We grow tomatoes under glass on several sites, and can't fill our picking shifts. We want a robot that drives along the heating pipes between the rows, picks ripe tomatoes and lays them in crates.

1. We need 20 a year. Our own steel-fabrication workshop builds them. Parts and labour may cost €40,000 each, and tooling for the whole machine €10,000.
2. It runs on two heating pipes, 45 to 51 mm outside and 500 mm between centres. They end in a round bend, and their first 400 mm lie on the concrete aisle. It changes rows by itself over that aisle. Speed: at least 0.6 m/s on the pipes and 0.4 m/s on the aisle.
3. When travelling it is at most 2.4 m long, 0.9 m wide and 1.7 m high. Without crates it weighs at most 450 kg.
4. It picks fruit of 60 to 75 mm without bruising. The fruit hangs 0.7 to 2.1 m above the floor, up to 0.8 m to either side of the pipes' centreline.
5. It carries and fills two of our crates (420 × 300 × 266 mm, 40 kg together). Full crates roll off onto a trolley whose rollers stand 700 mm above the floor.
6. The arm carries 5 kg at an ISO 9409-1-50-4-M6 flange, so that we can fit other tools later.
7. It works three hours on a charge at 700 W average, on 24 V like our other vehicles. It recharges within four hours.
8. The air is humid, 10 to 35 °C, and water drips from the roof.
9. People work in the same rows. It must stop within 0.5 m of seeing someone, and its moving parts must not trap fingers. With flat batteries, staff must be able to lower the load and push the robot out.

## Design

**What the fruit and the trolley ask**

With the tool level, a fruit sits about 245 mm beyond the wrist. At 0.8 m out, the last elbow-type joint (J4) is therefore 555 mm from the centreline. Links of 408 and 376 mm reach 784 mm. The trolley fixes the rollers at 700 mm, so crates must be low at hand-over while the arm works up to 2.1 m.

| Layout | Result |
|---|---|
| Fixed shoulder at 1.4 m | J4 needs √(555² + 598²) = 816 mm at both ends of the band: out of reach |
| Column that lifts only the arm | Crates stay low, so every high fruit costs a long trip down |
| Two-stage scissor | Twice the arms and pins, for stroke that isn't needed |
| **One scissor lifting arm and crates** | 820 mm arms give 550 mm; J4 needs 720 mm at the top, 609 at the bottom |

**Two sets of wheels**

Four driven rail rollers could also cross the aisle, but they are keyed in pairs and cannot steer. I keep the jobs apart.

- Aisle: two sprung 200 mm wheels steer by speed difference, with four castors. Each spring presses its wheel down with 24.7 N/mm × 27 mm × 343/203 ≈ 1,130 N.
- Pipes: two axles with 135 mm treads. These hang 35.5 mm above the floor and step up 9.5 to 15.5 mm onto the pipes. The floor wheels droop only 6 mm, so they hang clear. The flanges run outside the pipes and so pass the end bend.
- The castor wheels run 13 mm beside a 51 mm pipe and have no room to swivel, so a solenoid locks each straight.

At the weakest section of a rail axle, the roller's keyway, the stress is 1,060 N × 83 mm / 1,250 mm³ = 70 MPa in C45. The axle turns, so fatigue at that notch governs; it must be worked out, also for uneven pipes that leave the load on two rollers.

**Make or buy the arm**

I reckon a ready-made arm of this reach would take about half of the €40,000. Two joint sizes, three of each per arm, give 60 of each a year, enough to make ourselves around bought strain-wave gears, frameless motors and brakes. The gear's crossed roller bearing carries the link, and cables pass through the hollow shaft.

**What each axis needs and gets**

Link masses are estimates: upper arm 7 kg, forearm 2.5, wrist 5.

| Axis | Needs | Has, rated / peak |
|---|---|---|
| J1 | 9.2 kg m² to 150°/s in 0.3 s: 80 N m | 110 / 200 |
| J2, holding 5 kg at the flange, stretched | 9.81 × (7×0.33 + 2.5×0.6 + 5×0.85 + 5×0.89) = 123 N m | 110 / 200 |
| J3 | 9.81 × (2.5×0.19 + 5×0.44 + 5×0.48) = 50 N m | 110 / 200 |
| J4, J5, load 100 mm beyond the flange | about 12 N m | 14 / 35 |
| J6, load 50 mm off centre | 2.5 N m | 14 / 35 |
| Lift, at the bottom | 150 kg × 9.81 × 2.84 = 4.2 kN | 10 / 12.5 kN |
| Floor wheel, climbing the bend | 1,000 N × 0.66 × 0.1 m / 2 = 33 N m | 55 / 140 |
| Rail axle, rolling; raising the tail onto the pipes | 127 N × 0.0675 m / 2 = 4 N m; 2,120 N × 0.66 × 0.0675 m / 2 = 47 N m | 28 / 70 |
| Finger | a few newtons | 140 N / 3 × 18/65 = 13 N |

A large brake holds 2.5 × 101 = 252 N m at the joint. If the deck's fixed pivot carried the whole deck, the lift's outer arms would see 1,470 N × 410 mm / 2 / 9,800 mm³ = 31 MPa at the middle pin; S235 yields at 235.

The ram is hydraulic, because a valve can then lower the deck by hand without power.

**Fingers that close behind the fruit**

Three soft ribbed fingers open to about 108 mm at the tips. One stepper's screw swings all three through links, and J6 twists the fruit off.

**Making twenty a year**

Die-casting tools would exceed the tooling money, so housings are sand-cast. Only the finger gets a mould.

| Pieces | Material | Process, and what it asks |
|---|---|---|
| Chassis, lift, deck | S235; the lift's roller axles S355 | Laser, bend, saw, weld; lift bores finished after welding |
| Tower; its door, gland panel and gear plate | DC01; aluminium 5052 | Laser, bend; clinch nuts where a nut can't be held |
| Rail axles, pivot shafts | C45 | Turned from bright bar |
| Rail rollers; lift rollers | PA6; acetal | Turned |
| Joint housings, elbow | A356 | Sand-cast, milled; gear and rear bearing seats bored in one set-up |
| Joint flanges; rotor shafts | Aluminium 6061 and 7075; 42CrMo4 | Turned; shaft seats ground |
| Caps, palm, chain guards | PA12 | Laser-sintered |
| Fingers | TPU | Moulded; 0.5° draft from a middle parting line |

Motors, gears, brakes, bearings, castors, ram, power pack, scanners, cameras and control gear are bought.

**Batteries, leads and dripping water**

A charge must give 700 W × 3 h = 2,100 Wh. Lead-acid, emptied only by half, needs 4,200 Wh, or about 120 kg at 35 Wh/kg. That would break the 450 kg limit. Two 12.8 V 125 Ah LiFePO4 batteries hold 3,200 Wh in 26 kg.

The control gear stands in a tower with gasketed covers. A filter fan of 65 m³/h keeps an estimated 135 W to about 6 K above the air outside.

Four leads follow the deck through an energy chain between tower and deck. Its 55 mm bend is 5.8 times the thickest lead, so the leads must be rated for 5 diameters. Joint cables run inside the arm; only the wrist camera's lead runs outside.

**Building and servicing**

Weld and coat the frames. Fit rail axles, lift, floor wheels and deck, then the tower, which is wired on the bench. Lay the leads into the opened chain, then set the arm, joined up on the bench, on its foot. With the deck raised, the batteries lift out from under a lid. The console plate comes off to reach fuses, and each joint's board lies under its cap. The hand comes off by three screws, a finger by two. Two props hold the raised deck.

**Against the brief**

| Need | Verdict |
|---|---|
| 1 Cost, tooling | Not costed. Own joints, sand casting and a single mould serve it, but parts, labour, mould and casting patterns must be priced before release. I must also ask which milling and grinding your workshop would send out |
| 2 Pipes, speed | Speed met: 0.7 and 0.5 m/s. Climbing the bend and changing rows by itself: to be tested |
| 3 Size | Met: 2,108 × 808 × 1,521 mm |
| 3 Mass | 385 kg estimated; to be weighed |
| 4 Reach | Met on paper at both heights. On the near side the row camera's post stands beside the shoulder: to be tested |
| 4 Fruit size, bruising | Opening met; bruising to be tested |
| 5 Crates | Carrying met: 20 kg on four rollers is 49 N each, under 3 MPa in their steel tubes. Filling partly missed. The tail crate stands up against the front one, with one stop between them; 140 mm farther back, the downward tool would reach only about 40 mm into it over the rim. Here it reaches 40 + 140 = 180 of its 300 mm, so someone must turn that crate round half-way through. Whether a tilted tool fills the rest must be worked out |
| 5 Trolley | Met: rollers at 700 mm with the deck landed |
| 6 5 kg | Missed for continuous holding at full stretch (123 against 110 N m); within peak if it starts gently. For long holds the controller sets J2's brake, which bears 252 N m; how long the motor can work at full stretch between them must be tested. To meet the need, J2 must get a motor and gear rated for at least 123 N m. Flange met |
| 7 Energy | Met on 24 V: 66 % of a new charge; 82 Ah at 30 A takes 2.7 h, from a LiFePO4 charger that isn't in the model |
| 8 Climate | Not shown. Cameras, scanners and touch panel still need a sealing grade in their specification; drips, and condensation from the humid air that the fan draws in, are to be tested |
| 9 Stopping | 0.07 m reaction + 0.7²/(2 × 2) = 0.2 m; to be tested on wet pipes. Missed at the arm: the scanners see legs at 137 mm, not a hand near it. The arm needs safety-rated speed and force limits that stop it on touch; they must be worked out and measured, and may slow picking |
| 9 Fingers | Missed: scissor gaps are 30 mm, but the lift's rollers run in open channels. The deck has no trip edge, so it stops 56 mm above its posts and lands only while a switch is held. A folding skirt must close off the lift all round; its room with the deck landed has to be worked out |
| 9 Flat batteries | Hand lowering met. A reserve battery on the far skirt holds the travel brakes open for 1.5 Ah / 2 A = 45 min; without it, staff would need a booster at the charge socket. A button beside the release switch unlocks the castors from the same battery, or the robot couldn't be turned on the aisle. Staff press it only there, clear of the pipes. Push force to be tested |

At full lift, with 5 kg held sideways, it tips at about 20° (estimate); a tilt switch trips at 2°.

**Not yet fit to pick beside people**

The model that follows lacks the arm's safety-rated limits and the lift's folding skirt. Both hold up its release, and so do J2's rating and the part of the tail crate that the tool can't fill.

design.py (build123d, millimetres) builds the pieces and their assembly, and ends with product, the parts list, where each made piece names the folder of its shop programs. Its other words: bodies: what moves as one, the first standing still; joins: how the copies of a body hold; joints: a tree, each at 0 in the pose drawn; stops: copies that meet at the end of a range; loops: pins that close a linkage; couples: gears, screws, belts and cables; rolls: how it runs on the floor; springs: their two ends; cables: drawn only; order: each copy with the way it comes from, and how far; show: about six seconds of the product at work; along: threaded on before the wire is fixed; carries: the load of its use; yearly: how many are made in a year; spec: the ratings, loads, sizes and flows of such a product; drives: what moves each axis; tools: tool points with their payload. Part 1 of 6:

FILE: design.py
"""Pipe-rail tomato harvesting robot: chassis, control tower, scissor lift, roller deck, six-axis arm and three-finger gripper."""

import math
from types import SimpleNamespace

from build123d import *


X, Y, Z = Vector(1, 0, 0), Vector(0, 1, 0), Vector(0, 0, 1)
CUT = Mode.SUBTRACT
SIDES = (-1, 1)

# Metric screws: pitch and clearance hole; head diameter, head height and key of each kind
PITCH = {3: 0.5, 4: 0.7, 5: 0.8, 6: 1.0, 8: 1.25, 10: 1.5, 12: 1.75, 16: 1.5}
CLEAR = {3: 3.4, 4: 4.5, 5: 5.5, 6: 6.6, 8: 9}
CAP_HEAD = {3: (5.5, 3, 2.5), 4: (7, 4, 3), 5: (8.5, 5, 4), 6: (10, 6, 5), 8: (13, 8, 6)}
BUTTON_HEAD = {3: (5.7, 1.65, 2), 4: (7.6, 2.2, 2.5), 5: (9.5, 2.75, 3), 6: (10.5, 3.3, 4), 8: (14, 4.4, 5)}
SUNK_HEAD = {3: (6.72, 1.86, 2), 5: (11.2, 3.1, 3)}
NUT, THIN_NUT = {3: (5.5, 2.4), 6: (10, 5.2), 8: (13, 6.8)}, {8: (13, 4), 12: (18, 6)}
LOCK_COLLAR, HEX_HEAD = {3: (5.2, 4), 6: (9.4, 7), 8: (12.2, 9.2)}, {6: (10, 4)}
CLINCH_HOLE, CLINCH_BODY, CLINCH_SHANK = {4: 5.4, 6: 8.7}, {4: (7.9, 2), 6: (11, 4)}, 0.9
WASHER, WASHER_H, NYLON_WASHER = {6: (6.4, 12), 8: (8.4, 16)}, 1.6, (3.2, 7, 0.5)
E_CLIP = {3: (2.3, 6, 0.6), 10: (8, 16, 1), 16: (12, 23, 1.3)}  # DIN 6799 by the pin: groove, outside, thickness
LEAD_IN = 0.5

# Chassis
HULL_X, HULL_Y, HULL_TOP, SKIRT = 1000, 350, 380, 70
HULL_T, HULL_R = 3, 6
INSIDE_Y, UNDER_TOP = HULL_Y - HULL_T, HULL_TOP - HULL_T
NOSE_SLOPE, NOSE_SEAM = 100, -870
NOTCH_W, NOTCH_TOP, LOBE_R = 212, 150, 58
FRAME_Y, FRAME_BOX, FRAME_WALL, FRAME_X = 255, 40, 2, (-865, 990)
BULKHEAD_T, BULKHEAD_Z, BULKHEAD_X = 3, 155, (-589, -404, -241, 401, 586)  # front faces
NOSE_WALL, CASTOR_WALL, SWING_WALL, RAM_WALL, BATTERY_WALL = BULKHEAD_X
DUCT_Y, DUCT_Z, DUCT, DUCT_R, TRIM_T, TRIM_LIP = 150, 295, (130, 110), 20, 1.5, 5  # cable windows in the bulkheads
BUMPER_D, BUMPER_Z, BUMPER_OUT, END_BUMPER_L = 52, 177, 28, 640
SIDE_BUMPER_SCREWS, END_BUMPER_SCREWS = (-750, -330, 330, 750), (-160, 160)
SIDE_BUMPER_LEAD, END_BUMPER_LEAD = 680, 40
RAM_SLOT, LOOM_SLOT = (95, 345, 40), (-660, -548, 180)  # from x, to x, half width
SOCKET_Y, SOCKET_Z, SOCKET_PITCH = -90, 300, 66
HOOK_D, HOOK_R, HOOK_Y, HOOK_Z, HOOK_DROP, HOOK_OUT = 8, 13, 295, 310, 65, 19  # it stays behind the safety edge
SCANNER_X, SCANNER_D, RISER_H, SCANNER_H, SCANNER_SCREWS, RISER_SOCKET_Z = 957, 74, 48, 25, 22, 15
GUARD_SCANNER, GUARD_SCANNER_X, SCAN_Z, SCANNER_SLOT = (80, 85), 955, 137, (300, 20)  # a safety scanner looks out under each end bumper
SHELF_Z = SKIRT + HULL_T
RAIL_CAMERA_X, RAIL_CAMERA_Z, CAMERA_SLOT, CAMERA_SHELF = -981, 238, (116, 18), (34, 124)  # it looks ahead through the nose
RAIL_SENSOR, RAIL_SENSOR_Z, RAIL_SENSOR_SCREWS, BRACKET_Z = (40, 66), 65, (92, 108), (80, 152)
KNOB_AT, ISOLATOR_AT, RELEASE_AT = (-85, 290), (495, 290), (800, 290)  # hand lowering, battery isolator and brake release on the far skirt
UNLOCK_AT, RESERVE_AT, RESERVE, RESERVE_SCREWS = (860, 290), (735, 265), (80, 90, 45), 39  # beside the release: the castors' unlocking button and the reserve battery
EARTH_AT = (780, -215)

# Castors and floor drive
CASTOR_X, CASTOR_Y, CASTOR_H, CASTOR_D, CASTOR_TRAIL = 530, 305, 155, 125, 38
CASTOR_HOLES = [(x, y) for x in (-40, 40) for y in (-30, 30)]
CASTOR_TURNED = 70
LOCK_W, LOCK_REACH, LOCK_Z = 28, 85, 140  # each castor's swivel lock lies inboard
PAD_T, PAD_X = 8, (404, 586)
WHEEL_D, WHEEL_W, HUB_D = 200, 50, 150
PLATE_T = 12
SWING_Y, SWING_Z = 278, 180
LUG_T, LUG_W, LUG_REACH, LUG_GAP, PIN_D = 8, 50, 35, 62, 16
SWING_X = SWING_WALL + BULKHEAD_T + LUG_REACH
SPRING_X, SPRING_Y, SPRING_Z, SPRING_L, SPRING_D, SPRING_WIRE = 140, 243, 146, 91, 48, 6
SEAT_T, SWING_TRAVEL, SWING_DROP, GUIDE_D, GUIDE_THREAD, SPRING_FREE, SPRING_BEAM = 8, 14, 11, 16, 18, 118, (50, 16)  # travel and drop at the spring
SWING_BOSS_D, SWING_BOSS_L, SWING_BORE, SWING_BUSH_L, SWING_FLANGE = 32, 56, 22, 15, 2.5
GEARMOTOR = SimpleNamespace(square=80, length=240, pilot=50, circle=90, shoulder=18, shaft=20, end=58, key=6)

# Rail drive: 45 to 51 mm heating pipes, whose first 400 mm lie on the aisle; beyond it they stand on supports.
# The treads step up 10 to 16 mm onto them, more than the floor wheels droop, and the flanges pass outside their end bend
GAUGE = 500
AXLE_X, AXLE_Z, AXLE_D, AXLE_SEAT, AXLE_JOURNAL, AXLE_END = 888, 103, 30, 25, 20, 345
ROLLER_FLANGE, ROLLER_Y, ROLLER_L = 170, 205, 115
TREAD_D, TREAD_BORE, TREAD_L = 135, 115, 71
KEY_W, KEY_H, KEY_SUNK, SPROCKET_KEY, ROLLER_KEY = 8, 7, 4, 36, 90  # DIN 6885
CARTRIDGE_D, CARTRIDGE_BOLTS, CARTRIDGE_T = 50, 33, 8
CHAIN_PITCH, CHAIN_H, CHAIN_LINKS, TEETH, TAKE_UP = 12.7, 12, 38, 15, (-2, 8)  # ISO 606 08B
CHAIN_CENTRES = (CHAIN_LINKS - TEETH) / 2 * CHAIN_PITCH
RAIL_MOTOR_X, RAIL_MOTOR_Y, DRIVE_BEAM_X = CHAIN_CENTRES - AXLE_X, 60, -660  # at the nose; the tail's drive is the same, turned round
GUARD_W, GUARD_WALL, GUARD_ROOM, GUARD_FOOT, GUARD_TOP, GUARD_SCREWS = 58, 2.5, 9, 7, 49, (64, 90)
SPROCKET_L = GEARMOTOR.end - GEARMOTOR.shoulder
SPROCKET_Y = RAIL_MOTOR_Y + GEARMOTOR.shoulder

# Batteries and power pack
BATTERY, BATTERY_X, BATTERY_Y, POLES = (306, 168, 211), 753, 84, 240
BAR_Y, BAR_T, BAR_W, GROMMET_D, GROMMET_WALL = 184, 8, 30, 16, 3
MAT_L, MAT_T, MAT_FITTED, POLE_H, FUSE_H, FUSE_L, BATTERY_STOP = 120, 8, 5.5, 10, 14, 30, (280, 30)
BATTERY_TOP = HULL_TOP - MAT_FITTED
TRAY_Z = BATTERY_TOP - BATTERY[2]
DRIVE_BEAM_Z = TRAY_Z - HULL_T - FRAME_BOX / 2
LID_X, LID_Y, LID_H, LID_T = (590, 916), 200, 48, 2
PACK_Z, PACK_SCREWS, PACK_MIDDLE, FILLER_Y, FILLER_HOLE = 250, 41, 64, -135, 70
PACK_X = SWING_WALL + BULKHEAD_T + PACK_MIDDLE

# Scissor lift
BASE_X, BASE_Y = (-343, 571), 230
CHANNEL_H, CHANNEL_W, CHANNEL_T, CHANNEL_R, TRACK_T, TRACK_W, TRACK_L = 80, 38, 4, 4, 12, 30, 435
TRACK_STOP_H = 48  # it stands 10 beyond the roller's last place
LIFT_ROLLER_D, LIFT_ROLLER_W, LIFT_PIN, BUSH_D, BUSH_FLANGE = 59.2, 30, 20, 25, 3.4
PIVOT_IN = CHANNEL_T + TRACK_T + LIFT_ROLLER_D / 2
PIVOT_X, PIVOT_Z = 495, HULL_TOP + PIVOT_IN
ARM_L, ARM_W, ARM_END_R = 820, 76, 25
FINGER_GAP = 30  # EN 1570-1: between the arms, and between arm and channel
OUTER_Y = BASE_Y - CHANNEL_W - FINGER_GAP - PLATE_T
INNER_Y = OUTER_Y - FINGER_GAP - PLATE_T
DECK_Z, LIFT_DOWN, LIFT_STROKE = 670, 56, 550
SCISSOR_H = DECK_Z - PIVOT_IN - PIVOT_Z
ARM_ANGLE = math.degrees(math.asin(SCISSOR_H / ARM_L))
SPAN = ARM_L * math.cos(math.radians(ARM_ANGLE))
BOSS_D, CENTRE_BOSS_D, BOSS_GAP, STAY_R, STAY_Y = 35, 30, 4, 26, 132
TIE_D, INNER_TIE, OUTER_TIE, BEAM_BOX, BEAM_WALL = 40, 110, 60, 50, 3
RAM_ON_ARM, RAM_Z, RAM_D, ROD_D, BARREL_L = 470, 200, 50, 25, 345
RAM_STROKE, RAM_FLOOR, PISTON_L, EYE_GAP = 215, 45, 30, 32
RAM_X = RAM_WALL - BEAM_BOX - LUG_REACH
CENTRE_FLANGE, CENTRE_SCREWS = 56, 20
POST_X, POST_BOX, POST_H, POST_PAD = (-287, 411), 30, 70, 4
BASE_FOOT, BASE_FEET_X = (60, 10), [-310 + 283 * k for k in range(4)]
FOOTING_X, FOOTING_W, FOOTING_T, FOOTING_BOLTS = (-310, 15, 535), 60, 6, 150
PROP_Y, PROP_R, PROP_L, PROP_PIN, PROP_SWING, PROP_EAR_T = 110, 12, 50, 10, 100, 6  # service props
PROP_X, PROP_H = FOOTING_X[1] - FOOTING_W / 2, PROP_R + 0.5
LAMP_X, LAMP_L, LAMP_W, LAMP_SCREWS, WEB_HOLE_X = 323, 98, 50, 40, 165
ENCODER_AT, TAB_DROP, LIMIT_LEAD, LIMIT_L, OVERRUN = (300, 72), 12, 8, 26, 10

# Deck and pedestal
DECK_X, DECK_Y = (-368, 1018), 246
DECK_PIVOT_Z = PIVOT_Z + SCISSOR_H
PIVOT_WINDOW, PIVOT_WINDOW_X, DECK_STOP_X = (46, 30), 542, 950
RAIL_Y, RAIL_H, RAIL_W, RAIL_T = 220, 108, 30, 3
RAIL_TOP = DECK_Z + RAIL_H
JOIST_X, JOIST_BOX = (-330, ENCODER_AT[0], 985), 30
CONVEYOR_X, CONVEYOR_PITCH, CONVEYOR_N, CONVEYOR_Z, CONVEYOR_D = -211, 70.5, 18, 731, 50
SHELF_END, DECK_BOX_AT, DECK_BOX = -245, (-303, -185), (110, 120, 27)
CHEEK_T, CHEEK_Y, CHEEK_TOP = 10, 228, 934
CHEEK = [(-125, RAIL_TOP), (40, RAIL_TOP), (40, 831), (-76, CHEEK_TOP), (-268, CHEEK_TOP), (-268, 863)]
TRAY_X, TRAY_Y, TRAY_H, TRAY_T, TRAY_R, TRAY_SCREWS = (-300, -55), 262, 47, 5, 6, (-245, -170, -100)
RIM_SLOT, RIM_SLOTS_X, RIM_SLOTS_Y, RIM_HOLE_X, CHEEK_SCREWS = (5, 25), (-233, -200, -167, -134), (-170, 0, 170), -256, ((-76, 820), (2, 820))
DOUBLER_T, FOOT_DOWEL = 10, (6, 24)
STAND_X, STAND_Y, STAND_Z, STAND_SCREWS = -104, -279, 1000, 22
STAND_D, STAND_H, STAND_ROD_D, STAND_ROD_L, STAND_SOCKET, BALL_HEAD_H = 26, 97, 10, 95, 30, 28
CRATE, CRATE_X, CRATE_WALL, CRATE_RIM, TOMATO_D = (300, 420, 266), (357, 672), 3, 8, 72  # as close as the liners' mouths allow
LINER_T, LINER_FLAP = 0.5, 70
STOP_T, STOP_DOWN, STOP_UP, STOP_TOOTH, STOP_TOOTH_Y = 6, 18, 6, 8, 239
STOPS_X = [CRATE_X[0] - CRATE[0] / 2 - 5, sum(CRATE_X) / 2, CRATE_X[1] + CRATE[0] / 2 + 5]
CLIP_T, CLIP_W, CLIP_EAR, RIM_CLIP_Z, CHEEK_CLIP = 1.5, 12, 7, 30, (-225, 905)
RIM_CLIP_Y, CLIP_BORE = 65, 8  # the clip lets the wrist camera's lead run
RIM_GLAND = (-130, 28)  # the arm's supply passes the tray's wall, under the shoulder's sweep

# Tower
TOWER_X, TOWER_Y, TOWER_TOP, TOWER_T = (-898, -540), 230, 962, 2
TOWER_KNEE, TOWER_BROW = 745, -720
TOWER = [(TOWER_X[0], HULL_TOP), (TOWER_X[0], TOWER_KNEE), (TOWER_BROW, TOWER_TOP), (TOWER_X[1], TOWER_TOP), (TOWER_X[1], HULL_TOP)]
SILL_W, SILL_T, SILL_SCREWS = 40, 8, [(x, y) for x in (-770, -615) for y in (-208, 208)]
DOOR_W, DOOR_H, DOOR_Z, VENT, VENT_HOLE = 420, 320, 565, 150, 125
DOOR_SCREWS = [(y, DOOR_Z + z) for y in (-198, 0, 198) for z in (-148, 0, 148) if y or z]
FAN_AT, FAN, FAN_L = (-660, 855), 120, 56  # high in the far side; it blows filtered air down through the tower and out at the door
SERVICE_Y, SERVICE_Z = -205, 393
FASCIA, FASCIA_OPENING, PANEL_HOLE = (256, 430), (220, 390), 22.5
FASCIA_SCREWS = [(u, v) for u in (-119, 119) for v in (-190, -95, 0, 95, 190)] + [(0, -205), (0, 205)]
SCREEN, SCREEN_Y = (150, 210), -20
CONTROL_Y = 160
CONTROLS = {name: (78 - 52 * k, CONTROL_Y) for k, name in enumerate(("Stop button", "Key switch", "Jog switch", "Release button"))}
SCREEN_SCREWS = [(u, SCREEN_Y + v) for u in (-68, 68) for v in (-98, 98)]
PANEL_Z, PANEL_W, PANEL_H, PANEL_T = 506, 444, 240, 5
DOOR_OPENING, PANEL_OPENING, AERIAL_HOLE, AERIAL_STUD = (DOOR_W - 50, DOOR_H - 50), (PANEL_W - 60, PANEL_H - 60), 12.5, 10
PANEL_SCREWS = [(y, PANEL_Z + z) for y in (-208, 208) for z in (-106, 106)]
GLANDS = [(-150, 480), (-90, 550), (-30, 480), (30, 550), (90, 480), (150, 550)]
CONVERTER, CONVERTER_Y, CONVERTER_Z, LANE_Z = (58, 270, 192), -50, 727, 785
FEED_Z, FEED_HOLE = 796, 30  # where the converter's leads pass the wall
CONVERTER_SCREWS = [(CONVERTER_Y + y, CONVERTER_Z + z) for y in (-110, 110) for z in (-70, 70)]
GEAR_PLATE_Y, GEAR_PLATE_Z, GEAR_PLATE_T, GEAR_PLATE_GAP = 184, (630, 930), 3, 20
GEAR_PLATE_SCREWS = [(-172, 845), (172, 645), (-172, 915), (172, 805)]
COMPUTER_Y, DRIVER_Y, UNIT_Z, DIN_Z, DIN_L = -95, (8, 52, 96, 140), 705, 860, 310
EAR_T, EAR_PITCH, COMPUTER_EARS, DRIVER_EARS = 2, 132, 130, 26
DIN_UNITS = {"PLC": (-100, 100), "Safety relay": (-24, 45), "Contactor": (28, 54), "Fuse holder": (132, 36)}  # middle, width
CONTACTOR_PITCH = 56
SIDE_RAIL_AT, SIDE_RAIL_L = (-770, 640), 210  # on the tower's far side
SIDE_UNITS = {"Terminal block": (-30, 130), "Tilt switch": (52, 24), "Control terminals": (83, 36)}
CONTROLLER, CONTROLLER_X, CONTROLLER_SCREWS = (190, 340, 150), -775, [(-820, -100), (-820, 100)]
MAST_X, MAST_BOX, MAST_H, MAST_SOCKET = -592, 30, 206, 48
MAST_BAR = (60, 6)
WHIP_X, WHIP_Y, WHIP_L, AERIAL_Y, AERIAL_Z, AERIAL_L = -657, -40, 235, 150, 888, 165

# Energy chain: it hangs between the tower's back and the deck, behind the converter, and carries the deck's leads through the lift's stroke
CARRIER = SimpleNamespace(w=50, h=25, inner_w=38, inner_h=18, r=55, pitch=30, links=22, pin=8, end=30, cheek=3, play=0.2)
CARRIER_Y, CARRIER_Z = 197, (750, 713)  # its end pins at the tower and on the deck
CARRIER_PAD, PAD_SCREWS = (62, 48), [(x, 10) for x in (-20, 20)]  # across the chain, and up from its end pin
CLAMP_AT, CLAMP_L, CLAMP_SCREWS, CLAMP_NIP, END_SCREWS = 39, 14, 24, 0.2, [(x, 22) for x in (-10, 10)]
LIFT_LEADS = {"row camera": 8, "deck box": 9, "arm supply": 9.5, "wrist camera": 4}  # diameters, as they lie side by side
RISER_PAD, SHELF_LANE_X, SHELF_CLAMPS_Y, SHELF_BEND = (119, 640), -330, (140, -20), 34
PAD_FACE = TOWER_X[1] + PLATE_T
TONGUE_X = PAD_FACE + 2 * CARRIER.r + CARRIER.h
CARRIER_BEND = Vector((PAD_FACE + TONGUE_X) / 2, 0, (sum(CARRIER_Z) + math.pi * CARRIER.r - CARRIER.links * CARRIER.pitch) / 2)
CARRIER_HOLES = END_SCREWS + [(s * CLAMP_SCREWS, CLAMP_AT) for s in SIDES]

BASE_AT = (-137, 0, CHEEK_TOP + TRAY_T)
SHOULDER_H, UPPER_L, FORE_L, ELBOW_BACK, FLANGE_L = 115, 408, 376, 121.5, 94
YAW, LEAN, DROOP, WRIST_RISE = 12, 1.2, 17, 8
FOOT_D, FOOT_T, FOOT_CIRCLE, FOOT_SOCKET_Z = 150, 12, 132, 27
UPPER_TUBE, FORE_TUBE, TUBE_WALL, PLUG_L, BAND_L = 88, 72, 3, 30, 32
PLUG_DOWEL = (4, 8)  # through tube and plug, on the far side
ELBOW_PORT, ELBOW_L, ELBOW_WALL = 72, 106, 6
TOOL_D, TOOL_PILOT, TOOL_CIRCLE, TOOL_DOWEL = 72, 31.5, 50, 6  # ISO 9409-1-50-4-M6
CAP_SLANT, CAP_WALL, GASKET_T, GASKET_GAP, GASKET_W, CAP_FLOOR = 14, 2.5, 3, 2, 4, 3.5
WAVE_T, WAVE_SQUEEZE, STRAP_X = 0.4, 0.2, 285
PILOT_PLAY, BEARING_NIP = 0.01, 0.04  # on the diameters that centre the wave generator; the rear bearing's flange stands proud of its recess
BOARD_T, POST_ANGLES, BRAKE_PLUG, BRAKE_OUT = 1.6, (60, 180, 300), 35, 3.5
RING_T, RING_OFF, CLOCK_L, CLOCK_DEPTH = 1.5, 1.3, 8, 4.5  # an encoder ring stands 0.4 off its sensor

# Joint modules: heights run along the axis from the output face
LARGE = SimpleNamespace(
    name="Large", d=118, port_d=114, centre=60.5, port=80, end=107.5, cap=34, cap_r=12, blend=4,
    spigot=100, spigot_l=12, rebate=111, ring=115, hollow=84, relief=88, count=8, radial=(5, 14),
    land=98, seal_d=112, seal=(2, 9), floor=0, out_z=12, out_circle=74, out_screw=(5, 20), clock=(2.5, 47), inner_seal=(22, 28, 4),
    gear_d=110, gear=(14, 41), race=88, spline=63.4, diaphragm=3, wave=26, gear_circle=102, gear_screw=(4, 45),
    front=48, bearing=(25, 37, 7), rim=(40, 1.5), inner_ring=28.8, lip=33, shaft_seal=4, preload=2, stator_d=85, stator=(49, 73), rotor_d=52, rotor_seat=28.5,
    rear=76, wall=86, room=108, brake_d=70, brake=100, brake_flange=3, post_r=41, board_z=108, board_d=98, board_flat=42, hub_screw=4,
    ring_d=35, sensor_r=13.5, bore=19, tube=17, top=116, duct=(16, 47), lead=(6, 39), cable=7, bus=(-4, 27, 7), bus_peg=9.1, motor_plug=(37, 11))
SMALL = SimpleNamespace(
    name="Small", d=78, port_d=75, centre=46, port=56.5, end=79, cap=27, cap_r=8, blend=3,
    spigot=64, spigot_l=9, rebate=72, ring=76, hollow=52, relief=54, count=6, radial=(3, 10),
    land=62, seal_d=72, seal=(1.5, 6.5), floor=-1, out_z=8.5, out_circle=45, out_screw=(3, 14), clock=(2.5, 29.5), inner_seal=(15, 21, 3),
    gear_d=70, gear=(10, 27), race=54, spline=36, diaphragm=2, wave=18, gear_circle=64, gear_screw=(3, 30),
    front=33, bearing=(17, 26, 5), rim=(28, 1.1), inner_ring=19.9, lip=23, shaft_seal=3, preload=1.5, stator_d=50, stator=(34, 51), rotor_d=30, rotor_seat=19.5,
    rear=53, wall=61, room=70, brake_d=44, brake=71, brake_flange=2, post_r=27, board_z=78, board_d=65, board_flat=28, hub_screw=3,
    ring_d=29, sensor_r=11.2, bore=12.5, tube=11, top=86, duct=(12, 29), lead=(4, 22.8), cable=4, bus=(-3.5, 21, 4), bus_peg=5.1, motor_plug=(23.5, 9))
WRIST_OUTLET, CAN_PLUG = (-27, -4), (-33, 24)  # on the large board: the mouth of the fused outlet for the small joints, and the bus's signal plugs
FOOT_H = SHOULDER_H - LARGE.centre
ELBOW_AXIS = ELBOW_BACK - LARGE.centre
TOOL_H = FLANGE_L - SMALL.centre
COLLAR_L, COLLAR_D = BAND_L - LARGE.spigot_l - 3, 104
UPPER_TUBE_L = UPPER_L - 2 * (LARGE.port + COLLAR_L)
FORE_COLLAR = 2
FORE_TUBE_L = FORE_L - ELBOW_PORT - SMALL.port - 2 * FORE_COLLAR
UPPER_POST = 6

# Gripper: depths run from the tool flange, radii from its axis
BRACKET_T, BRACKET_D, LEG, LEG_SCREW_R, LEG_ANGLES = 7, 84, (31, 41, 14), 37, (-60, 0, 60)
STEPPER, STEPPER_L, STEPPER_SCREWS = 42, 38, 31  # NEMA 17
PALM_Z, PALM_T = 66, 7
KNUCKLE, CRANK, PUSH = (44, 88), (26, 93), (24, 79.5)  # finger pivot, holder pin, pusher pin
GRIP_PIN, GRIP_PLAY, PIN_HOLE, LINK_W, FINGER_W, JAW_T = 3, 0.3, 3.2, 8, 18, 3
FINGER_Z, FINGER_BASE, FINGER_TIP, FINGER_L, FINGER_BOW, FINGER_ROOT, FINGER_SCREWS = 101, (30, 58), (12, 17), 97, 4, 8, (37, 50)
FINGER_RIBS, FINGER_STEP, FINGER_SKIN, FINGER_RIB, FINGER_DRAFT = 9, 8.4, 2, 1.5, 0.5
GRIP_RANGE = (-0.8, 7)
WRIST_CAMERA, WRIST_CAMERA_X, RIB_SCREW_X = (20, 42, 42), -29, -25.5
WRIST_CAMERA_Z = PALM_Z - WRIST_CAMERA[2] / 2


def outline(points, plane=Plane.XY, radius=0):
    """A closed sketch through the points, its corners rounded if a radius is given."""
    with BuildSketch(plane) as sketch:
        Polygon(*points, align=None)
        if radius:
            fillet(sketch.vertices(), radius)
    return sketch.sketch


def folded(points, thickness, radius, plane):
    """The section of a sheet whose outside runs clockwise through the points."""
    with BuildSketch(plane) as sketch:
        with BuildLine():
            FilletPolyline(*points, radius=radius + thickness)
            offset(amount=thickness, side=Side.RIGHT)
        make_face()
    return sketch.sketch


def wrapped(circles, plane=Plane.XY):
    """The taut outline round circles (x, y, r) that are listed anticlockwise."""
    spans = []
    for (ax, ay, ar), (bx, by, br) in zip(circles, circles[1:] + circles[:1]):
        out = math.atan2(by - ay, bx - ax) - math.acos((ar - br) / math.hypot(bx - ax, by - ay))
        spans.append(((ax + ar * math.cos(out), ay + ar * math.sin(out)), (bx + br * math.cos(out), by + br * math.sin(out))))
    with BuildSketch(plane) as sketch:
        with BuildLine():
            for (a, b), (c, _) in zip(spans, spans[1:] + spans[:1]):
                Line(a, b)
                TangentArc(b, c, tangent=Vector(b) - Vector(a))
        make_face()
    return sketch.sketch


def turned(points, mode=Mode.ADD, plane=Plane.XZ):
    """Revolves a profile of (radius, height) about the plane's upright."""
    revolve(outline(points, plane), Axis(plane.origin, plane.y_dir), mode=mode)


def ring(bore, outside, low, high, edge=0.3):
    """The profile of a ring with broken edges."""
    a, b = bore / 2, outside / 2
    return [(a + edge, low), (b - edge, low), (b, low + edge), (b, high - edge), (b - edge, high), (a + edge, high), (a, high - edge), (a, low + edge)]


def block(xs, ys, zs, mode=Mode.ADD, radius=0):
    """A block between the given limits, its upright edges rounded if a radius is given."""
    (x0, x1), (y0, y1), (z0, z1) = sorted(xs), sorted(ys), sorted(zs)
    extrude(outline([(x0, y0), (x1, y0), (x1, y1), (x0, y1)], Plane.XY.offset(z0), radius), z1 - z0, dir=Z, mode=mode)


def about(width, middle=0):
    return middle - width / 2, middle + width / 2


def rods(d, starts, way, length, mode=Mode.ADD):
    """Round bosses that run from each start along the way."""
    with Locations(*[Plane(start, z_dir=way).location for start in starts]):
        Cylinder(d / 2, length, align=(Align.CENTER, Align.CENTER, Align.MIN), mode=mode)


def holes(d, starts, way, depth):
    rods(d, starts, way, depth, CUT)


def tapped(size, starts, way, depth):
    """Blind threads, drilled three pitches deeper."""
    core, drilled = (size - PITCH[size]) / 2, depth + 3 * PITCH[size]
    for start in starts:
        seat = Plane(start, z_dir=way)
        turned([(0, 0), (size / 2, 0), (size / 2, depth), (core, depth), (core, drilled), (0, drilled + core * math.tan(math.radians(31)))],
               CUT, Plane(start, x_dir=seat.x_dir, z_dir=-seat.y_dir))


def polar(radius, angle, z=0):
    return Vector(radius * math.cos(math.radians(angle)), radius * math.sin(math.radians(angle)), z)


def spaced(count, half_step=False):
    return [360 / count * (k + half_step / 2) for k in range(count)]


def bolt_circle(d, count, z, half_step=False):
    return [polar(d / 2, angle, z) for angle in spaced(count, half_step)]


def box_tube(side, wall, length):
    with BuildPart() as tube:
        with BuildSketch():
            RectangleRounded(side, side, 2 * wall)
            RectangleRounded(side - 2 * wall, side - 2 * wall, wall, mode=CUT)
        extrude(amount=length)
    return tube.part


def round_tube(d, wall, length):
    with BuildPart() as tube:
        with BuildSketch():
            Circle(d / 2)
            Circle(d / 2 - wall, mode=CUT)
        extrude(amount=length)
    return tube.part


def pan(xs, half, height, thickness, radius):
    """A sheet with four edges folded up, standing on z = 0; the folds stop short of each other for corner relief."""
    (x0, x1), edge = xs, radius + thickness
    extrude(folded([(half, height), (half, 0), (-half, 0), (-half, height)], thickness, radius, Plane.YZ.offset(x0 + edge)), x1 - x0 - 2 * edge, dir=X)
    extrude(folded([(x1, height), (x1, 0), (x0, 0), (x0, height)], thickness, radius, Plane.XZ.offset(half - edge)), 2 * (half - edge), dir=Y)


# ---------------------------------------------------------------- Chassis

def make_hull():
    """Top and both sides in one folded sheet."""
    fold = HULL_TOP - HULL_R - HULL_T - 2
    with BuildPart() as hull:
        extrude(folded([(-HULL_Y, 0), (-HULL_Y, HULL_TOP), (HULL_Y, HULL_TOP), (HULL_Y, 0)], HULL_T, HULL_R, Plane.YZ), HULL_X, both=True)
        with BuildSketch(Plane.XZ):
            Polygon((-HULL_X, SKIRT), (HULL_X, SKIRT), (HULL_X, HULL_TOP + 1), (NOSE_SEAM, HULL_TOP + 1), (NOSE_SEAM, fold),
                    (-HULL_X + NOSE_SLOPE - HULL_TOP + fold, fold), (-HULL_X, HULL_TOP - NOSE_SLOPE), align=None)
            with Locations(*[(s * AXLE_X, AXLE_Z) for s in SIDES]):
                Circle(LOBE_R)
                Circle(CARTRIDGE_D / 2 + 0.15, mode=CUT)
            with Locations(*[(s * CASTOR_X, 0) for s in SIDES]):
                RectangleRounded(NOTCH_W, 2 * NOTCH_TOP, 4, mode=CUT)
        extrude(amount=HULL_Y + 1, both=True, mode=Mode.INTERSECT)
        holes(CLEAR[6], [(s * AXLE_X + k * CARTRIDGE_BOLTS, -HULL_Y, AXLE_Z) for s in SIDES for k in SIDES], Y, 2 * HULL_Y)
        holes(CLEAR[6], [(x, -HULL_Y, BUMPER_Z) for x in SIDE_BUMPER_SCREWS], Y, 2 * HULL_Y)
        holes(9, [(s * SIDE_BUMPER_LEAD, s * INSIDE_Y - HULL_T, BUMPER_Z) for s in SIDES], Y, 2 * HULL_T)
        holes(PANEL_HOLE, [(x, INSIDE_Y, z) for x, z in (KNOB_AT, ISOLATOR_AT, RELEASE_AT, UNLOCK_AT)], Y, HULL_T)
        holes(CLEAR[4], [(RESERVE_AT[0], INSIDE_Y, RESERVE_AT[1] + s * RESERVE_SCREWS) for s in SIDES], Y, HULL_T)
        top = (UNDER_TOP, HULL_TOP)
        for x0, x1, half in (RAM_SLOT, LOOM_SLOT, (*about(BATTERY[0] + 3, BATTERY_X), BATTERY_Y + BATTERY[1] / 2 + 1.5)):
            block((x0, x1), (-half, half), top, CUT, 4)
        through = [(CLEAR[6], SILL_SCREWS), (GROMMET_D, [(BATTERY_X - POLES / 2, s * BAR_Y) for s in SIDES]), (CLINCH_HOLE[6], [(BATTERY_X, s * BAR_Y) for s in SIDES]),
                   (CLEAR[6], [*CONTROLLER_SCREWS, EARTH_AT]), (FILLER_HOLE, [(PACK_X, FILLER_Y)]),
                   (CLEAR[8], [(x, s * FOOTING_BOLTS) for x in FOOTING_X for s in SIDES]),
                   (CLEAR[4], [(SCANNER_X, s * SCANNER_SCREWS) for s in SIDES]), (GROMMET_D, [(SCANNER_X, 0), ENCODER_AT]),
                   (CLEAR[4], [(ENCODER_AT[0], ENCODER_AT[1] + s * 18) for s in SIDES])]
        for d, spots in through:
            holes(d, [(x, y, UNDER_TOP) for x, y in spots], Z, HULL_T)
    return hull.part


def make_nose():
    with BuildPart() as nose:
        line = [(-HULL_X, SKIRT), (-HULL_X, HULL_TOP - NOSE_SLOPE), (-HULL_X + NOSE_SLOPE, HULL_TOP), (NOSE_SEAM, HULL_TOP)]
        extrude(folded(line, HULL_T, HULL_T, Plane.XZ), INSIDE_Y, both=True)
        holes(CLEAR[6], [(-HULL_X, y, BUMPER_Z) for y in END_BUMPER_SCREWS], X, HULL_T)
        holes(9, [(-HULL_X, END_BUMPER_LEAD, BUMPER_Z)], X, HULL_T)
        with BuildSketch(Plane.YZ.offset(-HULL_X)):
            with Locations((0, SCAN_Z)):
                SlotOverall(*SCANNER_SLOT)
            with Locations((0, RAIL_CAMERA_Z + 13)):
                SlotOverall(*CAMERA_SLOT)
        extrude(amount=HULL_T, mode=CUT)
    return nose.part


def make_scanner_shelf():
    with BuildPart() as shelf:
        block((GUARD_SCANNER_X + HULL_T - HULL_X, GUARD_SCANNER[0] / 2), about(GUARD_SCANNER[0]), (-HULL_T, 0), radius=3)
        holes(CLEAR[4], [(0, s * SCANNER_SCREWS, 0) for s in SIDES], -Z, HULL_T)
    return shelf.part


def make_camera_shelf():
    front = HULL_T - HULL_X - RAIL_CAMERA_X
    with BuildPart() as shelf:
        block(about(CAMERA_SHELF[1]), (front, front + CAMERA_SHELF[0]), (-HULL_T, 0), radius=3)
        holes(CLEAR[4], [(s * HEAD_SCREWS, 0, 0) for s in SIDES], -Z, HULL_T)
    return shelf.part


def make_sensor_bracket():
    """Hangs from a drive beam, over one pipe."""
    with BuildPart() as bracket:
        block(about(RAIL_SENSOR[0]), BRACKET_Z, (0, HULL_T), radius=3)
        holes(CLEAR[5], [(0, z, 0) for z in RAIL_SENSOR_SCREWS], Z, HULL_T)
    return bracket.part


def make_rail_sensor():
    """It looks down, and bears on its bracket at x = 0."""
    side, high = RAIL_SENSOR
    with BuildPart() as sensor:
        block((-side, 0), about(side), (RAIL_SENSOR_Z, RAIL_SENSOR_Z + high), radius=3)
        holes(5, [(0, 0, z) for z in RAIL_SENSOR_SCREWS], -X, 10)
    return sensor.part


def make_tail_plate():
    with BuildPart() as plate:
        with BuildSketch(Plane.YZ) as sheet:
            with Locations((0, SKIRT)):
                Rectangle(2 * INSIDE_Y, UNDER_TOP - SKIRT, align=(Align.CENTER, Align.MIN))
            fillet(sheet.vertices().group_by(Axis.Y)[-1], HULL_R + 0.5)
            with Locations((0, SCAN_Z)):
                SlotOverall(*SCANNER_SLOT, mode=CUT)
        extrude(amount=HULL_T)
        holes(CLEAR[6], [(0, y, BUMPER_Z) for y in END_BUMPER_SCREWS], X, HULL_T)
        holes(9, [(0, -END_BUMPER_LEAD, BUMPER_Z)], X, HULL_T)
        holes(37, [(0, SOCKET_Y, SOCKET_Z)], X, HULL_T)
        holes(CLINCH_HOLE[4], [(0, SOCKET_Y, z) for z in about(SOCKET_PITCH, SOCKET_Z)], X, HULL_T)
        holes(CLEAR[HOOK_D], [(0, HOOK_Y, HOOK_Z)], X, HULL_T)
    return plate.part


def make_frame_rail():
    return box_tube(FRAME_BOX, FRAME_WALL, FRAME_X[1] - FRAME_X[0])


def make_bulkhead():
    with BuildPart() as plate:
        with BuildSketch(Plane.YZ) as sheet:
            with Locations((0, BULKHEAD_Z)):
                Rectangle(2 * INSIDE_Y, UNDER_TOP - BULKHEAD_Z, align=(Align.CENTER, Align.MIN))
            chamfer(sheet.vertices().group_by(Axis.Y)[-1], 10)
            with Locations(*[(s * FRAME_Y, UNDER_TOP) for s in SIDES]):
                Rectangle(FRAME_BOX + 0.6, 2 * FRAME_BOX, mode=CUT)
            with Locations(*[(s * DUCT_Y, DUCT_Z) for s in SIDES]):
                RectangleRounded(*DUCT, DUCT_R, mode=CUT)
            with Locations(*[(s * 280, 272) for s in SIDES]):
                RectangleRounded(80, 80, 20, mode=CUT)
        extrude(amount=BULKHEAD_T)
        holes(CLEAR[8], [(0, s * PACK_SCREWS, PACK_Z) for s in SIDES], X, BULKHEAD_T)
    return plate.part


def make_window_trim():
    """Lines a cable window, whose edge the loom lies on."""
    with BuildPart() as trim:
        for grow, thickness, mode in ((TRIM_LIP, BULKHEAD_T + 2 * TRIM_T, Mode.ADD), (TRIM_LIP + 1, BULKHEAD_T, CUT), (0, BULKHEAD_T, Mode.ADD), (-TRIM_T, BULKHEAD_T + 2 * TRIM_T, CUT)):
            with BuildSketch():
                RectangleRounded(DUCT[0] + 2 * grow, DUCT[1] + 2 * grow, DUCT_R + grow)
            extrude(amount=thickness / 2, both=True, mode=mode)
    return trim.part


def make_castor_pad():
    with BuildPart() as pad:
        block([x - CASTOR_X for x in PAD_X], about(2 * (INSIDE_Y - CASTOR_Y)), (0, PAD_T))
        holes(8, [(x, y, 0) for x, y in CASTOR_HOLES], Z, PAD_T)
    return pad.part


def make_cross_beam():
    return box_tube(BEAM_BOX, BEAM_WALL, 2 * INSIDE_Y)


def make_drive_beam():
    """Takes the rail chain's pull into both skirts."""
    return box_tube(FRAME_BOX, FRAME_WALL, 2 * INSIDE_Y)


def make_spring_beam():
    with BuildPart() as beam:
        block(about(2 * INSIDE_Y), about(SPRING_BEAM[0]), (0, SPRING_BEAM[1]))
        holes(12, [(s * SPRING_Y, 0, 0) for s in SIDES], Z, SPRING_BEAM[1])
    return beam.part


def make_lug():
    with BuildPart() as lug:
        with BuildSketch():
            Circle(LUG_W / 2 - 3)
            with Locations((-LUG_REACH / 2, 0)):
                Rectangle(LUG_REACH, LUG_W - 6)
            Circle(PIN_D / 2 + 0.1, mode=CUT)
        extrude(amount=LUG_T / 2, both=True)
    return lug.part


PIN_PLAY, PROP_GAP = 0.7, PLATE_T + 1
PIN_GRIP, EYE_GRIP, PROP_GRIP = LUG_GAP + 2 * LUG_T + PIN_PLAY, EYE_GAP + 2 * LUG_T + PIN_PLAY, PROP_GAP + 2 * PROP_EAR_T + PIN_PLAY


def make_clevis_pin(d, grip):
    groove, _, clip_t = E_CLIP[d]
    r, head, slot, edge = d / 2 - 0.025, d / 2 + min(0.3 * d, 3), grip + clip_t + 0.05, d / 16
    with BuildPart() as pin:
        turned([(0, -0.25 * d), (head - edge / 2, -0.25 * d), (head, edge / 2 - 0.25 * d), (head, 0), (r, 0), (r, grip), (groove / 2, grip), (groove / 2, slot), (r, slot),
                (r, slot + 3 * edge), (r - edge, slot + 4 * edge), (0, slot + 4 * edge)])
    return pin.part


def make_motor_plate():
    """Carries a rail gearmotor in slots that tension the chain; it is welded to the side and the underside of the drive beam."""
    near, far = (x - RAIL_MOTOR_X for x in about(FRAME_BOX, DRIVE_BEAM_X))
    under, top = (z - AXLE_Z for z in about(FRAME_BOX, DRIVE_BEAM_Z))
    low, slide = -GEARMOTOR.square / 2 - 3, TAKE_UP[1] - TAKE_UP[0]
    with BuildPart() as plate:
        with BuildSketch():
            Polygon((-48, low), (far, low), (far, under), (near, under), (near, top - 2 * FRAME_WALL), (-48, top - 2 * FRAME_WALL), align=None)
            with Locations((sum(TAKE_UP) / 2, 0)):
                SlotCenterToCenter(slide, GEARMOTOR.pilot + 0.4, mode=CUT)
                with Locations(*bolt_circle(GEARMOTOR.circle, 4, 0, True)):
                    SlotCenterToCenter(slide, CLEAR[6], mode=CUT)
        extrude(amount=PAD_T)
        holes(5, [(x, 0, 0) for x in GUARD_SCREWS], Z, PAD_T)
    return plate.part


def make_battery_tray():
    half = BATTERY_Y + BATTERY[1] / 2 + 3 * HULL_T
    with BuildPart() as tray:
        line = [(half, 45), (half, -HULL_T), (-half, -HULL_T), (-half, 45)]
        extrude(folded(line, HULL_T, HULL_T, Plane.YZ.offset(BATTERY_WALL + BULKHEAD_T)), HULL_X - HULL_T - BATTERY_WALL - BULKHEAD_T, dir=X)
        block(about(50, SCANNER_X - 5), about(120), (-HULL_T, 0), CUT, 10)
    return tray.part


def make_battery_stop():
    """Stands across the tray at each end of the batteries."""
    with BuildPart() as stop:
        block(about(BATTERY_STOP[0]), (0, BATTERY_STOP[1]), about(HULL_T))
    return stop.part


def make_battery_mat():
    """Drawn free; the bar squeezes it onto the battery by a third."""
    with BuildPart() as mat:
        block(about(BAR_W), about(MAT_L), (0, MAT_T), radius=4)
    return mat.part


def make_battery_bar():
    with BuildPart() as bar:
        block(about(BAR_W), about(2 * BAR_Y + 20), (0, BAR_T), radius=4)
        holes(CLEAR[6], [(0, s * BAR_Y, 0) for s in SIDES], Z, BAR_T)
    return bar.part


def make_battery_lid():
    with BuildPart() as lid:
        pan([x - BATTERY_X for x in LID_X], LID_Y, LID_H, LID_T, LID_T)
        holes(CLEAR[6], [(0, s * BAR_Y, 0) for s in SIDES], Z, LID_T)
    return lid.part


def make_grommet(d):
    r = d / 2
    with BuildPart() as grommet:
        turned([(r - GROMMET_WALL, -HULL_T - 2), (r, -HULL_T - 2), (r + 1, -HULL_T), (r, -HULL_T), (r, 0), (r + 3, 0), (r + 3, 2), (r - GROMMET_WALL, 2)])
    return grommet.part


def make_filler_plug():
    r = FILLER_HOLE / 2
    with BuildPart() as plug:
        turned([(r - 3, -HULL_T - 2), (r, -HULL_T - 2), (r + 1, -HULL_T), (r, -HULL_T), (r, 0), (r + 3, 0), (r + 3, 2), (0, 2), (0, 0), (r - 3, 0)])
    return plug.part


def make_scanner_riser():
    with BuildPart() as riser:
        turned(ring(26, SCANNER_D, 0, RISER_H, 1))
        holes(CLEAR[4], [(0, s * SCANNER_SCREWS, 0) for s in SIDES], Z, RISER_H)
        holes(12, [(0, 0, RISER_SOCKET_Z)], X, SCANNER_D / 2)
    return riser.part


HOOK_IN, HOOK_STUD, HOOK_KNEE, HOOK_TIP = 16, 22, 12, 55


def make_tail_hook():
    """Holds the charging lead; its threaded end passes the tail plate."""
    with BuildPart() as hook:
        with BuildLine(Plane.XZ) as path:
            stud = Line((-HOOK_IN, 0), (HOOK_OUT - HOOK_KNEE, 0))
            knee = JernArc(stud @ 1, stud % 1, HOOK_KNEE, -90)
            drop = Line((HOOK_OUT, -HOOK_KNEE), (HOOK_OUT, -HOOK_KNEE - HOOK_DROP))
            bow = JernArc(drop @ 1, drop % 1, HOOK_R, 180)
            Line((HOOK_OUT + 2 * HOOK_R, -HOOK_KNEE - HOOK_DROP), (HOOK_OUT + 2 * HOOK_R, HOOK_TIP - HOOK_KNEE - HOOK_DROP))
        with BuildSketch(Plane.YZ.offset(-HOOK_IN)):
            Circle(HOOK_D / 2)
        sweep(path=path.line)
    return hook.part


def make_bumper(length, screws):
    """A hollow rubber switching edge on its carrier, which bears on x = 0."""
    with BuildPart() as edge:
        with BuildSketch(Plane.XZ):
            with Locations((BUMPER_OUT, 0)):
                Circle(BUMPER_D / 2)
            Rectangle(BUMPER_OUT, 30, align=(Align.MIN, Align.CENTER))
        extrude(amount=length / 2, both=True)
        holes(32, [(BUMPER_OUT + 4, 6 - length / 2, 0)], Y, length - 12)
        holes(6, [(0, y, 0) for y in screws], X, 12)
    return edge.part


def make_battery():
    with BuildPart() as battery:
        block(about(BATTERY[0]), about(BATTERY[1]), (0, BATTERY[2]), radius=8)
        rods(18, [(x, 0, BATTERY[2]) for x in about(POLES)], Z, POLE_H)
        holes(8, [(x, 0, BATTERY[2] + POLE_H) for x in about(POLES)], -Z, 14)
    return battery.part


def make_reserve_battery():
    """It bears on the far skirt at z = 0."""
    wide, high, deep = RESERVE
    with BuildPart() as battery:
        block(about(wide), about(high), (0, deep), radius=5)
        holes(4, [(0, s * RESERVE_SCREWS, 0) for s in SIDES], Z, 12)
    return battery.part


def make_pole_fuse():
    with BuildPart() as fuse:
        block(about(24), (-FUSE_L, 12), (0, FUSE_H), radius=3)
        holes(CLEAR[8], [(0, 0, 0)], Z, FUSE_H)
    return fuse.part


def make_power_pack():
    """Valve block in the middle, motor and oil tank to either side; it bears on x = 0."""
    with BuildPart() as pack:
        block((0, 124), about(110), about(116), radius=4)
        rods(112, [(PACK_MIDDLE, 55, 0)], Y, 150)
        rods(120, [(PACK_MIDDLE, -55, 0)], -Y, 160)
        rods(30, [(PACK_MIDDLE, 20, 50)], Z, 32)
        rods(40, [(PACK_MIDDLE, FILLER_Y, 50)], Z, UNDER_TOP - PACK_Z - 55)
        rods(18, [(124, 0, 0)], X, 14)
        holes(8, [(0, s * PACK_SCREWS, 0) for s in SIDES], X, 16)
    return pack.part

def make_scanner():
    with BuildPart() as scanner:
        turned([(0, 0), (SCANNER_D / 2 + 1, 0), (SCANNER_D / 2 + 1, SCANNER_H - 3), (SCANNER_D / 2 - 2, SCANNER_H), (0, SCANNER_H)])
        holes(4, [(0, s * SCANNER_SCREWS, 0) for s in SIDES], Z, 12)
    return scanner.part


SCANNER_PORTS = [(x, -GUARD_SCANNER[0] / 2, 20) for x in (-12, 12)]


def make_safety_scanner():
    """A square base with two plugs, and the window round the scan plane."""
    (side, high), plane = GUARD_SCANNER, SCAN_Z - SHELF_Z
    with BuildPart() as scanner:
        block(about(side), about(side), (0, plane - 16), radius=8)
        turned([(0, plane - 16), (32, plane - 16), (37, plane + 14), (38, plane + 14), (38, high - 2), (36, high), (0, high)])
        rods(14, SCANNER_PORTS, -Y, 8)
        holes(4, [(0, s * SCANNER_SCREWS, 0) for s in SIDES], Z, 12)
    return scanner.part


def make_charge_socket():
    with BuildPart() as socket:
        block(about(SOCKET_PITCH + 18), about(48), (0, 4), radius=8)
        rods(44, [(0, 0, 4)], Z, 8)
        rods(36, [(0, 0, 0)], -Z, 32)
        holes(CLEAR[4], [(x, 0, 0) for x in about(SOCKET_PITCH)], Z, 4)
    return socket.part


def make_service_socket():
    with BuildPart() as socket:
        turned([(0, -14), (6, -14), (6, 0), (9, 0), (9, 4), (7.5, 4), (7.5, 8), (9, 8), (9, 20), (7, 22), (0, 22)])
    return socket.part


def make_key_switch():
    with BuildPart() as switch:
        turned([(0, -40), (9.5, -40), (9.5, -14), (11, -14), (11, 0), (15, 0), (15, 16), (12, 20), (0, 20)])
        block(about(22), about(5), (20, 38), radius=2)
    return switch.part


def make_stop_button():
    with BuildPart() as button:
        turned([(0, -40), (9.5, -40), (9.5, -14), (11, -14), (11, 0), (15, 0), (15, 10), (9, 12), (9, 18), (20, 18), (20, 25), (13, 30), (0, 31)])
    return button.part


def make_push_button():
    with BuildPart() as button:
        turned([(0, -40), (9.5, -40), (9.5, -14), (11, -14), (11, 0), (15, 0), (15, 12), (12, 12), (12, 9), (0, 10)])
    return button.part


def make_lowering_knob():
    with BuildPart() as knob:
        turned([(0, -40), (5, -40), (5, -14), (11, -14), (11, 0), (15, 0), (15, 4), (4, 4), (4, 20), (16, 22), (16, 28), (12, 32), (0, 32)])
    return knob.part


def make_isolator():
    with BuildPart() as switch:
        turned([(0, -60), (26, -60), (26, -HULL_T), (11, -HULL_T), (11, 14), (9, 14), (9, 18), (0, 18)])
        block(about(20), about(7), (18, 34), radius=2)
    return switch.part


def make_panel_nut():
    with BuildPart() as nut:
        with BuildSketch():
            RegularPolygon(14, 6, major_radius=False)
            Circle(11, mode=CUT)
        extrude(amount=6)
    return nut.part


# ---------------------------------------------------------------- Running gear

def make_castor_plate():
    with BuildPart() as plate:
        block(about(102), about(82), (CASTOR_H - 5, CASTOR_H), radius=9)
        turned([(0, CASTOR_H - 26), (12, CASTOR_H - 26), (12, CASTOR_H - 22.1), (8, CASTOR_H - 22.1), (8, CASTOR_H - 14), (33, CASTOR_H - 14), (33, CASTOR_H - 5), (0, CASTOR_H - 5)])
        block(about(LOCK_W), (36, LOCK_REACH), (LOCK_Z - 9, CASTOR_H - 5), radius=3)  # the lock's solenoid
        rods(6, [(0, 36, LOCK_Z - 3)], -Y, 2.5)
        holes(CLEAR[8], [(x, y, CASTOR_H - 5) for x, y in CASTOR_HOLES], Z, 5)
    return plate.part


def make_castor_fork():
    crown, axle = CASTOR_H - 22, CASTOR_D / 2
    with BuildPart() as fork:
        turned([(8.05, crown), (33, crown), (33, crown + 7.9), (8.05, crown + 7.9)])
        for y in (-18, 21):
            extrude(wrapped([(CASTOR_TRAIL, axle, 13), (22, crown + 1, 3), (-22, crown + 1, 3)], Plane.XZ.offset(-y)), 3, dir=-Y)
        rods(12, [(CASTOR_TRAIL, -23, axle)], Y, 46)
    return fork.part


def make_castor_wheel():
    with BuildPart() as wheel:
        turned([(6.05, -17.9), (14, -17.9), (14, -5), (46, -5), (46, -15), (52, -15), (52, 15), (46, 15), (46, 5), (14, 5), (14, 17.9), (6.05, 17.9)])
        with PolarLocations(30, 6):
            Box(34, 3, 26)
    return wheel.part


def make_castor_tread():
    with BuildPart() as tread:
        r = CASTOR_D / 2
        turned([(52, -16), (r - 4, -16), (r, -10), (r, 10), (r - 4, 16), (52, 16)])
    return tread.part


def flanged(bore, outside, length, flange_d, flange_t):
    """A bush whose flange stands on z = 0."""
    a, b = bore / 2, outside / 2
    turned([(a + LEAD_IN, -length), (b - LEAD_IN, -length), (b, LEAD_IN - length), (b, 0), (flange_d / 2, 0), (flange_d / 2, flange_t),
            (a + LEAD_IN, flange_t), (a, flange_t - LEAD_IN), (a, LEAD_IN - length)])


def make_swing_arm():
    pivot, top = (SWING_X, SWING_Z - WHEEL_D / 2), SPRING_Z - SEAT_T - WHEEL_D / 2
    corner = GEARMOTOR.square / 2 - 8
    with BuildPart() as arm:
        extrude(wrapped([(*pivot, 27), (-corner, -corner, 10), (corner, -corner, 10), (corner, corner, 10)]), PLATE_T / 2, both=True)
        extrude(wrapped([(corner, -corner, 10), (SPRING_X + 24, top - 24, 4), (SPRING_X + 24, top - 4, 4), (corner, top - 4, 4)]), PLATE_T / 2, both=True)
        fillet(arm.edges().filter_by(Axis.Z).sort_by_distance((corner + 8, top, 0))[0], 6)
        holes(GEARMOTOR.pilot + 0.3, [(0, 0, -PLATE_T)], Z, 2 * PLATE_T)
        holes(CLEAR[6], bolt_circle(GEARMOTOR.circle, 4, -PLATE_T, True), Z, 2 * PLATE_T)
        holes(SWING_BOSS_D + 0.3, [(*pivot, -PLATE_T)], Z, 2 * PLATE_T)
    return arm.part


def make_spring_seat():
    with BuildPart() as seat:
        block(about(SPRING_D + 8), (-SPRING_D / 2 - 4, SWING_Y + PLATE_T / 2 - SPRING_Y + 6), (0, SEAT_T), radius=4)
        with BuildSketch():
            SlotCenterToCenter(8, GUIDE_D + 1)
        extrude(amount=SEAT_T, mode=CUT)
    return seat.part


def make_swing_boss():
    with BuildPart() as boss:
        turned(ring(SWING_BORE, SWING_BOSS_D, *about(SWING_BOSS_L), LEAD_IN))
    return boss.part


def make_swing_bush():
    with BuildPart() as bush:
        flanged(PIN_D + 0.12, SWING_BORE + 0.06, SWING_BUSH_L, SWING_BOSS_D - 4, SWING_FLANGE)
    return bush.part


def make_wheel_spring():
    return round_tube(SPRING_D, SPRING_WIRE, SPRING_L)


def make_bump_sleeve():
    return round_tube(GUIDE_D + 9.5, 5, SPRING_L - SWING_TRAVEL)


GUIDE_L = SPRING_L + SEAT_T + SWING_DROP


def make_spring_guide():  # ISO 7379 shoulder screw
    with BuildPart() as guide:
        turned([(0, 11), (12, 11), (12, 0), (GUIDE_D / 2, 0), (GUIDE_D / 2, -GUIDE_L), (6, -GUIDE_L), (6, -GUIDE_L - GUIDE_THREAD), (0, -GUIDE_L - GUIDE_THREAD)])
        hex_socket(8, 11, 6)
    return guide.part


def make_gearmotor():
    """Planetary gearhead, servo motor, brake and encoder, behind the flange at z = 0."""
    g = GEARMOTOR
    with BuildPart() as motor:
        block(about(g.square), about(g.square), (-20, 0), radius=6)
        rods(g.square - 4, [(0, 0, -20)], -Z, 60)
        block(about(g.square), about(g.square), (-g.length + 30, -80), radius=10)
        rods(72, [(0, 0, -g.length + 30)], -Z, 30)
        block((-56, -40), about(28), (-g.length + 35, -g.length + 65), radius=3)
        rods(g.pilot, [(0, 0, 0)], Z, 4)
        holes(25.1, [(0, 0, 4)], -Z, 34)
        holes(6, bolt_circle(g.circle, 4, 0, True), -Z, 14)
    return motor.part


def make_gearmotor_shaft():
    g = GEARMOTOR
    with BuildPart() as shaft:
        turned([(0, -29.9), (12.5, -29.9), (12.5, g.shoulder), (g.shaft / 2, g.shoulder), (g.shaft / 2, g.end - 1), (g.shaft / 2 - 0.5, g.end - 0.5), (0, g.end - 0.5)])
        block((7, g.shaft / 2 + 2.5), about(g.key), (g.shoulder + 4, g.end - 4))
        holes(8, [(0, 0, g.end)], -Z, 18)
    return shaft.part


def make_wheel_hub():
    g, r = GEARMOTOR, HUB_D / 2 - 0.05
    low, high, bore = g.shoulder + 2, g.shoulder + 2 + WHEEL_W, g.shaft / 2 + 0.01
    with BuildPart() as hub:
        turned([(bore + LEAD_IN, g.shoulder), (18, g.shoulder), (18, low), (r - 1, low), (r, low + 1), (r, high - 1), (r - 1, high), (r - 8, high),
                (r - 14, g.end), (bore + LEAD_IN, g.end), (bore, g.end - LEAD_IN), (bore, g.shoulder + LEAD_IN)])
        block((0, g.shaft / 2 + 2.8), about(g.key + 0.03), (g.shoulder, g.end), CUT)  # DIN 6885 keyway
    return hub.part


def make_tyre():
    low = GEARMOTOR.shoulder + 2
    with BuildPart() as tyre:
        turned([(HUB_D / 2, low), (WHEEL_D / 2 - 4, low), (WHEEL_D / 2, low + 4), (WHEEL_D / 2, low + WHEEL_W - 4), (WHEEL_D / 2 - 4, low + WHEEL_W), (HUB_D / 2, low + WHEEL_W)])
    return tyre.part


WASHER_T = 4


def make_end_washer():
    with BuildPart() as washer:
        with BuildSketch():
            Circle(15)
            Circle(CLEAR[8] / 2, mode=CUT)
        extrude(amount=WASHER_T)
    return washer.part


AXLE_KEYS = [(-ROLLER_Y - ROLLER_L / 2, AXLE_SEAT, ROLLER_KEY), (SPROCKET_Y + SPROCKET_L / 2, AXLE_D, SPROCKET_KEY), (ROLLER_Y + ROLLER_L / 2, AXLE_SEAT, ROLLER_KEY)]


def make_rail_axle():
    seat, journal, step = AXLE_SEAT / 2 + 0.04, AXLE_JOURNAL / 2 - 0.01, ROLLER_Y + ROLLER_L + 1
    half = [(AXLE_D / 2, ROLLER_Y - LEAD_IN), (AXLE_D / 2 - LEAD_IN, ROLLER_Y), (seat, ROLLER_Y), (seat, step - LEAD_IN), (seat - LEAD_IN, step),
            (journal, step), (journal, AXLE_END - 1), (journal - 1, AXLE_END), (0, AXLE_END)]
    with BuildPart() as axle:
        turned([(r, -z) for r, z in reversed(half)] + half)
        for z, d, length in AXLE_KEYS:
            with BuildSketch(Plane((d / 2 - KEY_SUNK, 0, z), x_dir=Z, z_dir=X)):
                SlotOverall(length, KEY_W)
            extrude(amount=KEY_H, mode=CUT)
    return axle.part


def make_key(length):
    with BuildPart() as key:
        with BuildSketch(Plane((0, 0, 0), x_dir=Z, z_dir=X)):
            SlotOverall(length, KEY_W)
        extrude(amount=KEY_H)
    return key.part


def make_rail_roller():
    """The tread's seat lies inboard; the flange's inner face leads the pipe in and guides on its outer side."""
    bore, seat, flange = AXLE_SEAT / 2, TREAD_BORE / 2 - 0.05, ROLLER_FLANGE / 2
    with BuildPart() as roller:
        turned([(bore + 1, 0), (seat - 1, 0), (seat, 1), (seat, TREAD_L), (TREAD_D / 2, TREAD_L), (flange - 3, TREAD_L + 3), (flange, TREAD_L + 14),
                (flange, ROLLER_L - 3), (flange - 3, ROLLER_L), (bore + 1, ROLLER_L), (bore, ROLLER_L - 1), (bore, 1)])
        block((0, bore + 3.3), about(KEY_W + 0.04), (0, ROLLER_L), CUT)
    return roller.part


def make_roller_tread():
    with BuildPart() as tread:
        turned(ring(TREAD_BORE, TREAD_D, 0, TREAD_L, 1))
    return tread.part


CARTRIDGE_IN = HULL_Y - ROLLER_Y - ROLLER_L - 1
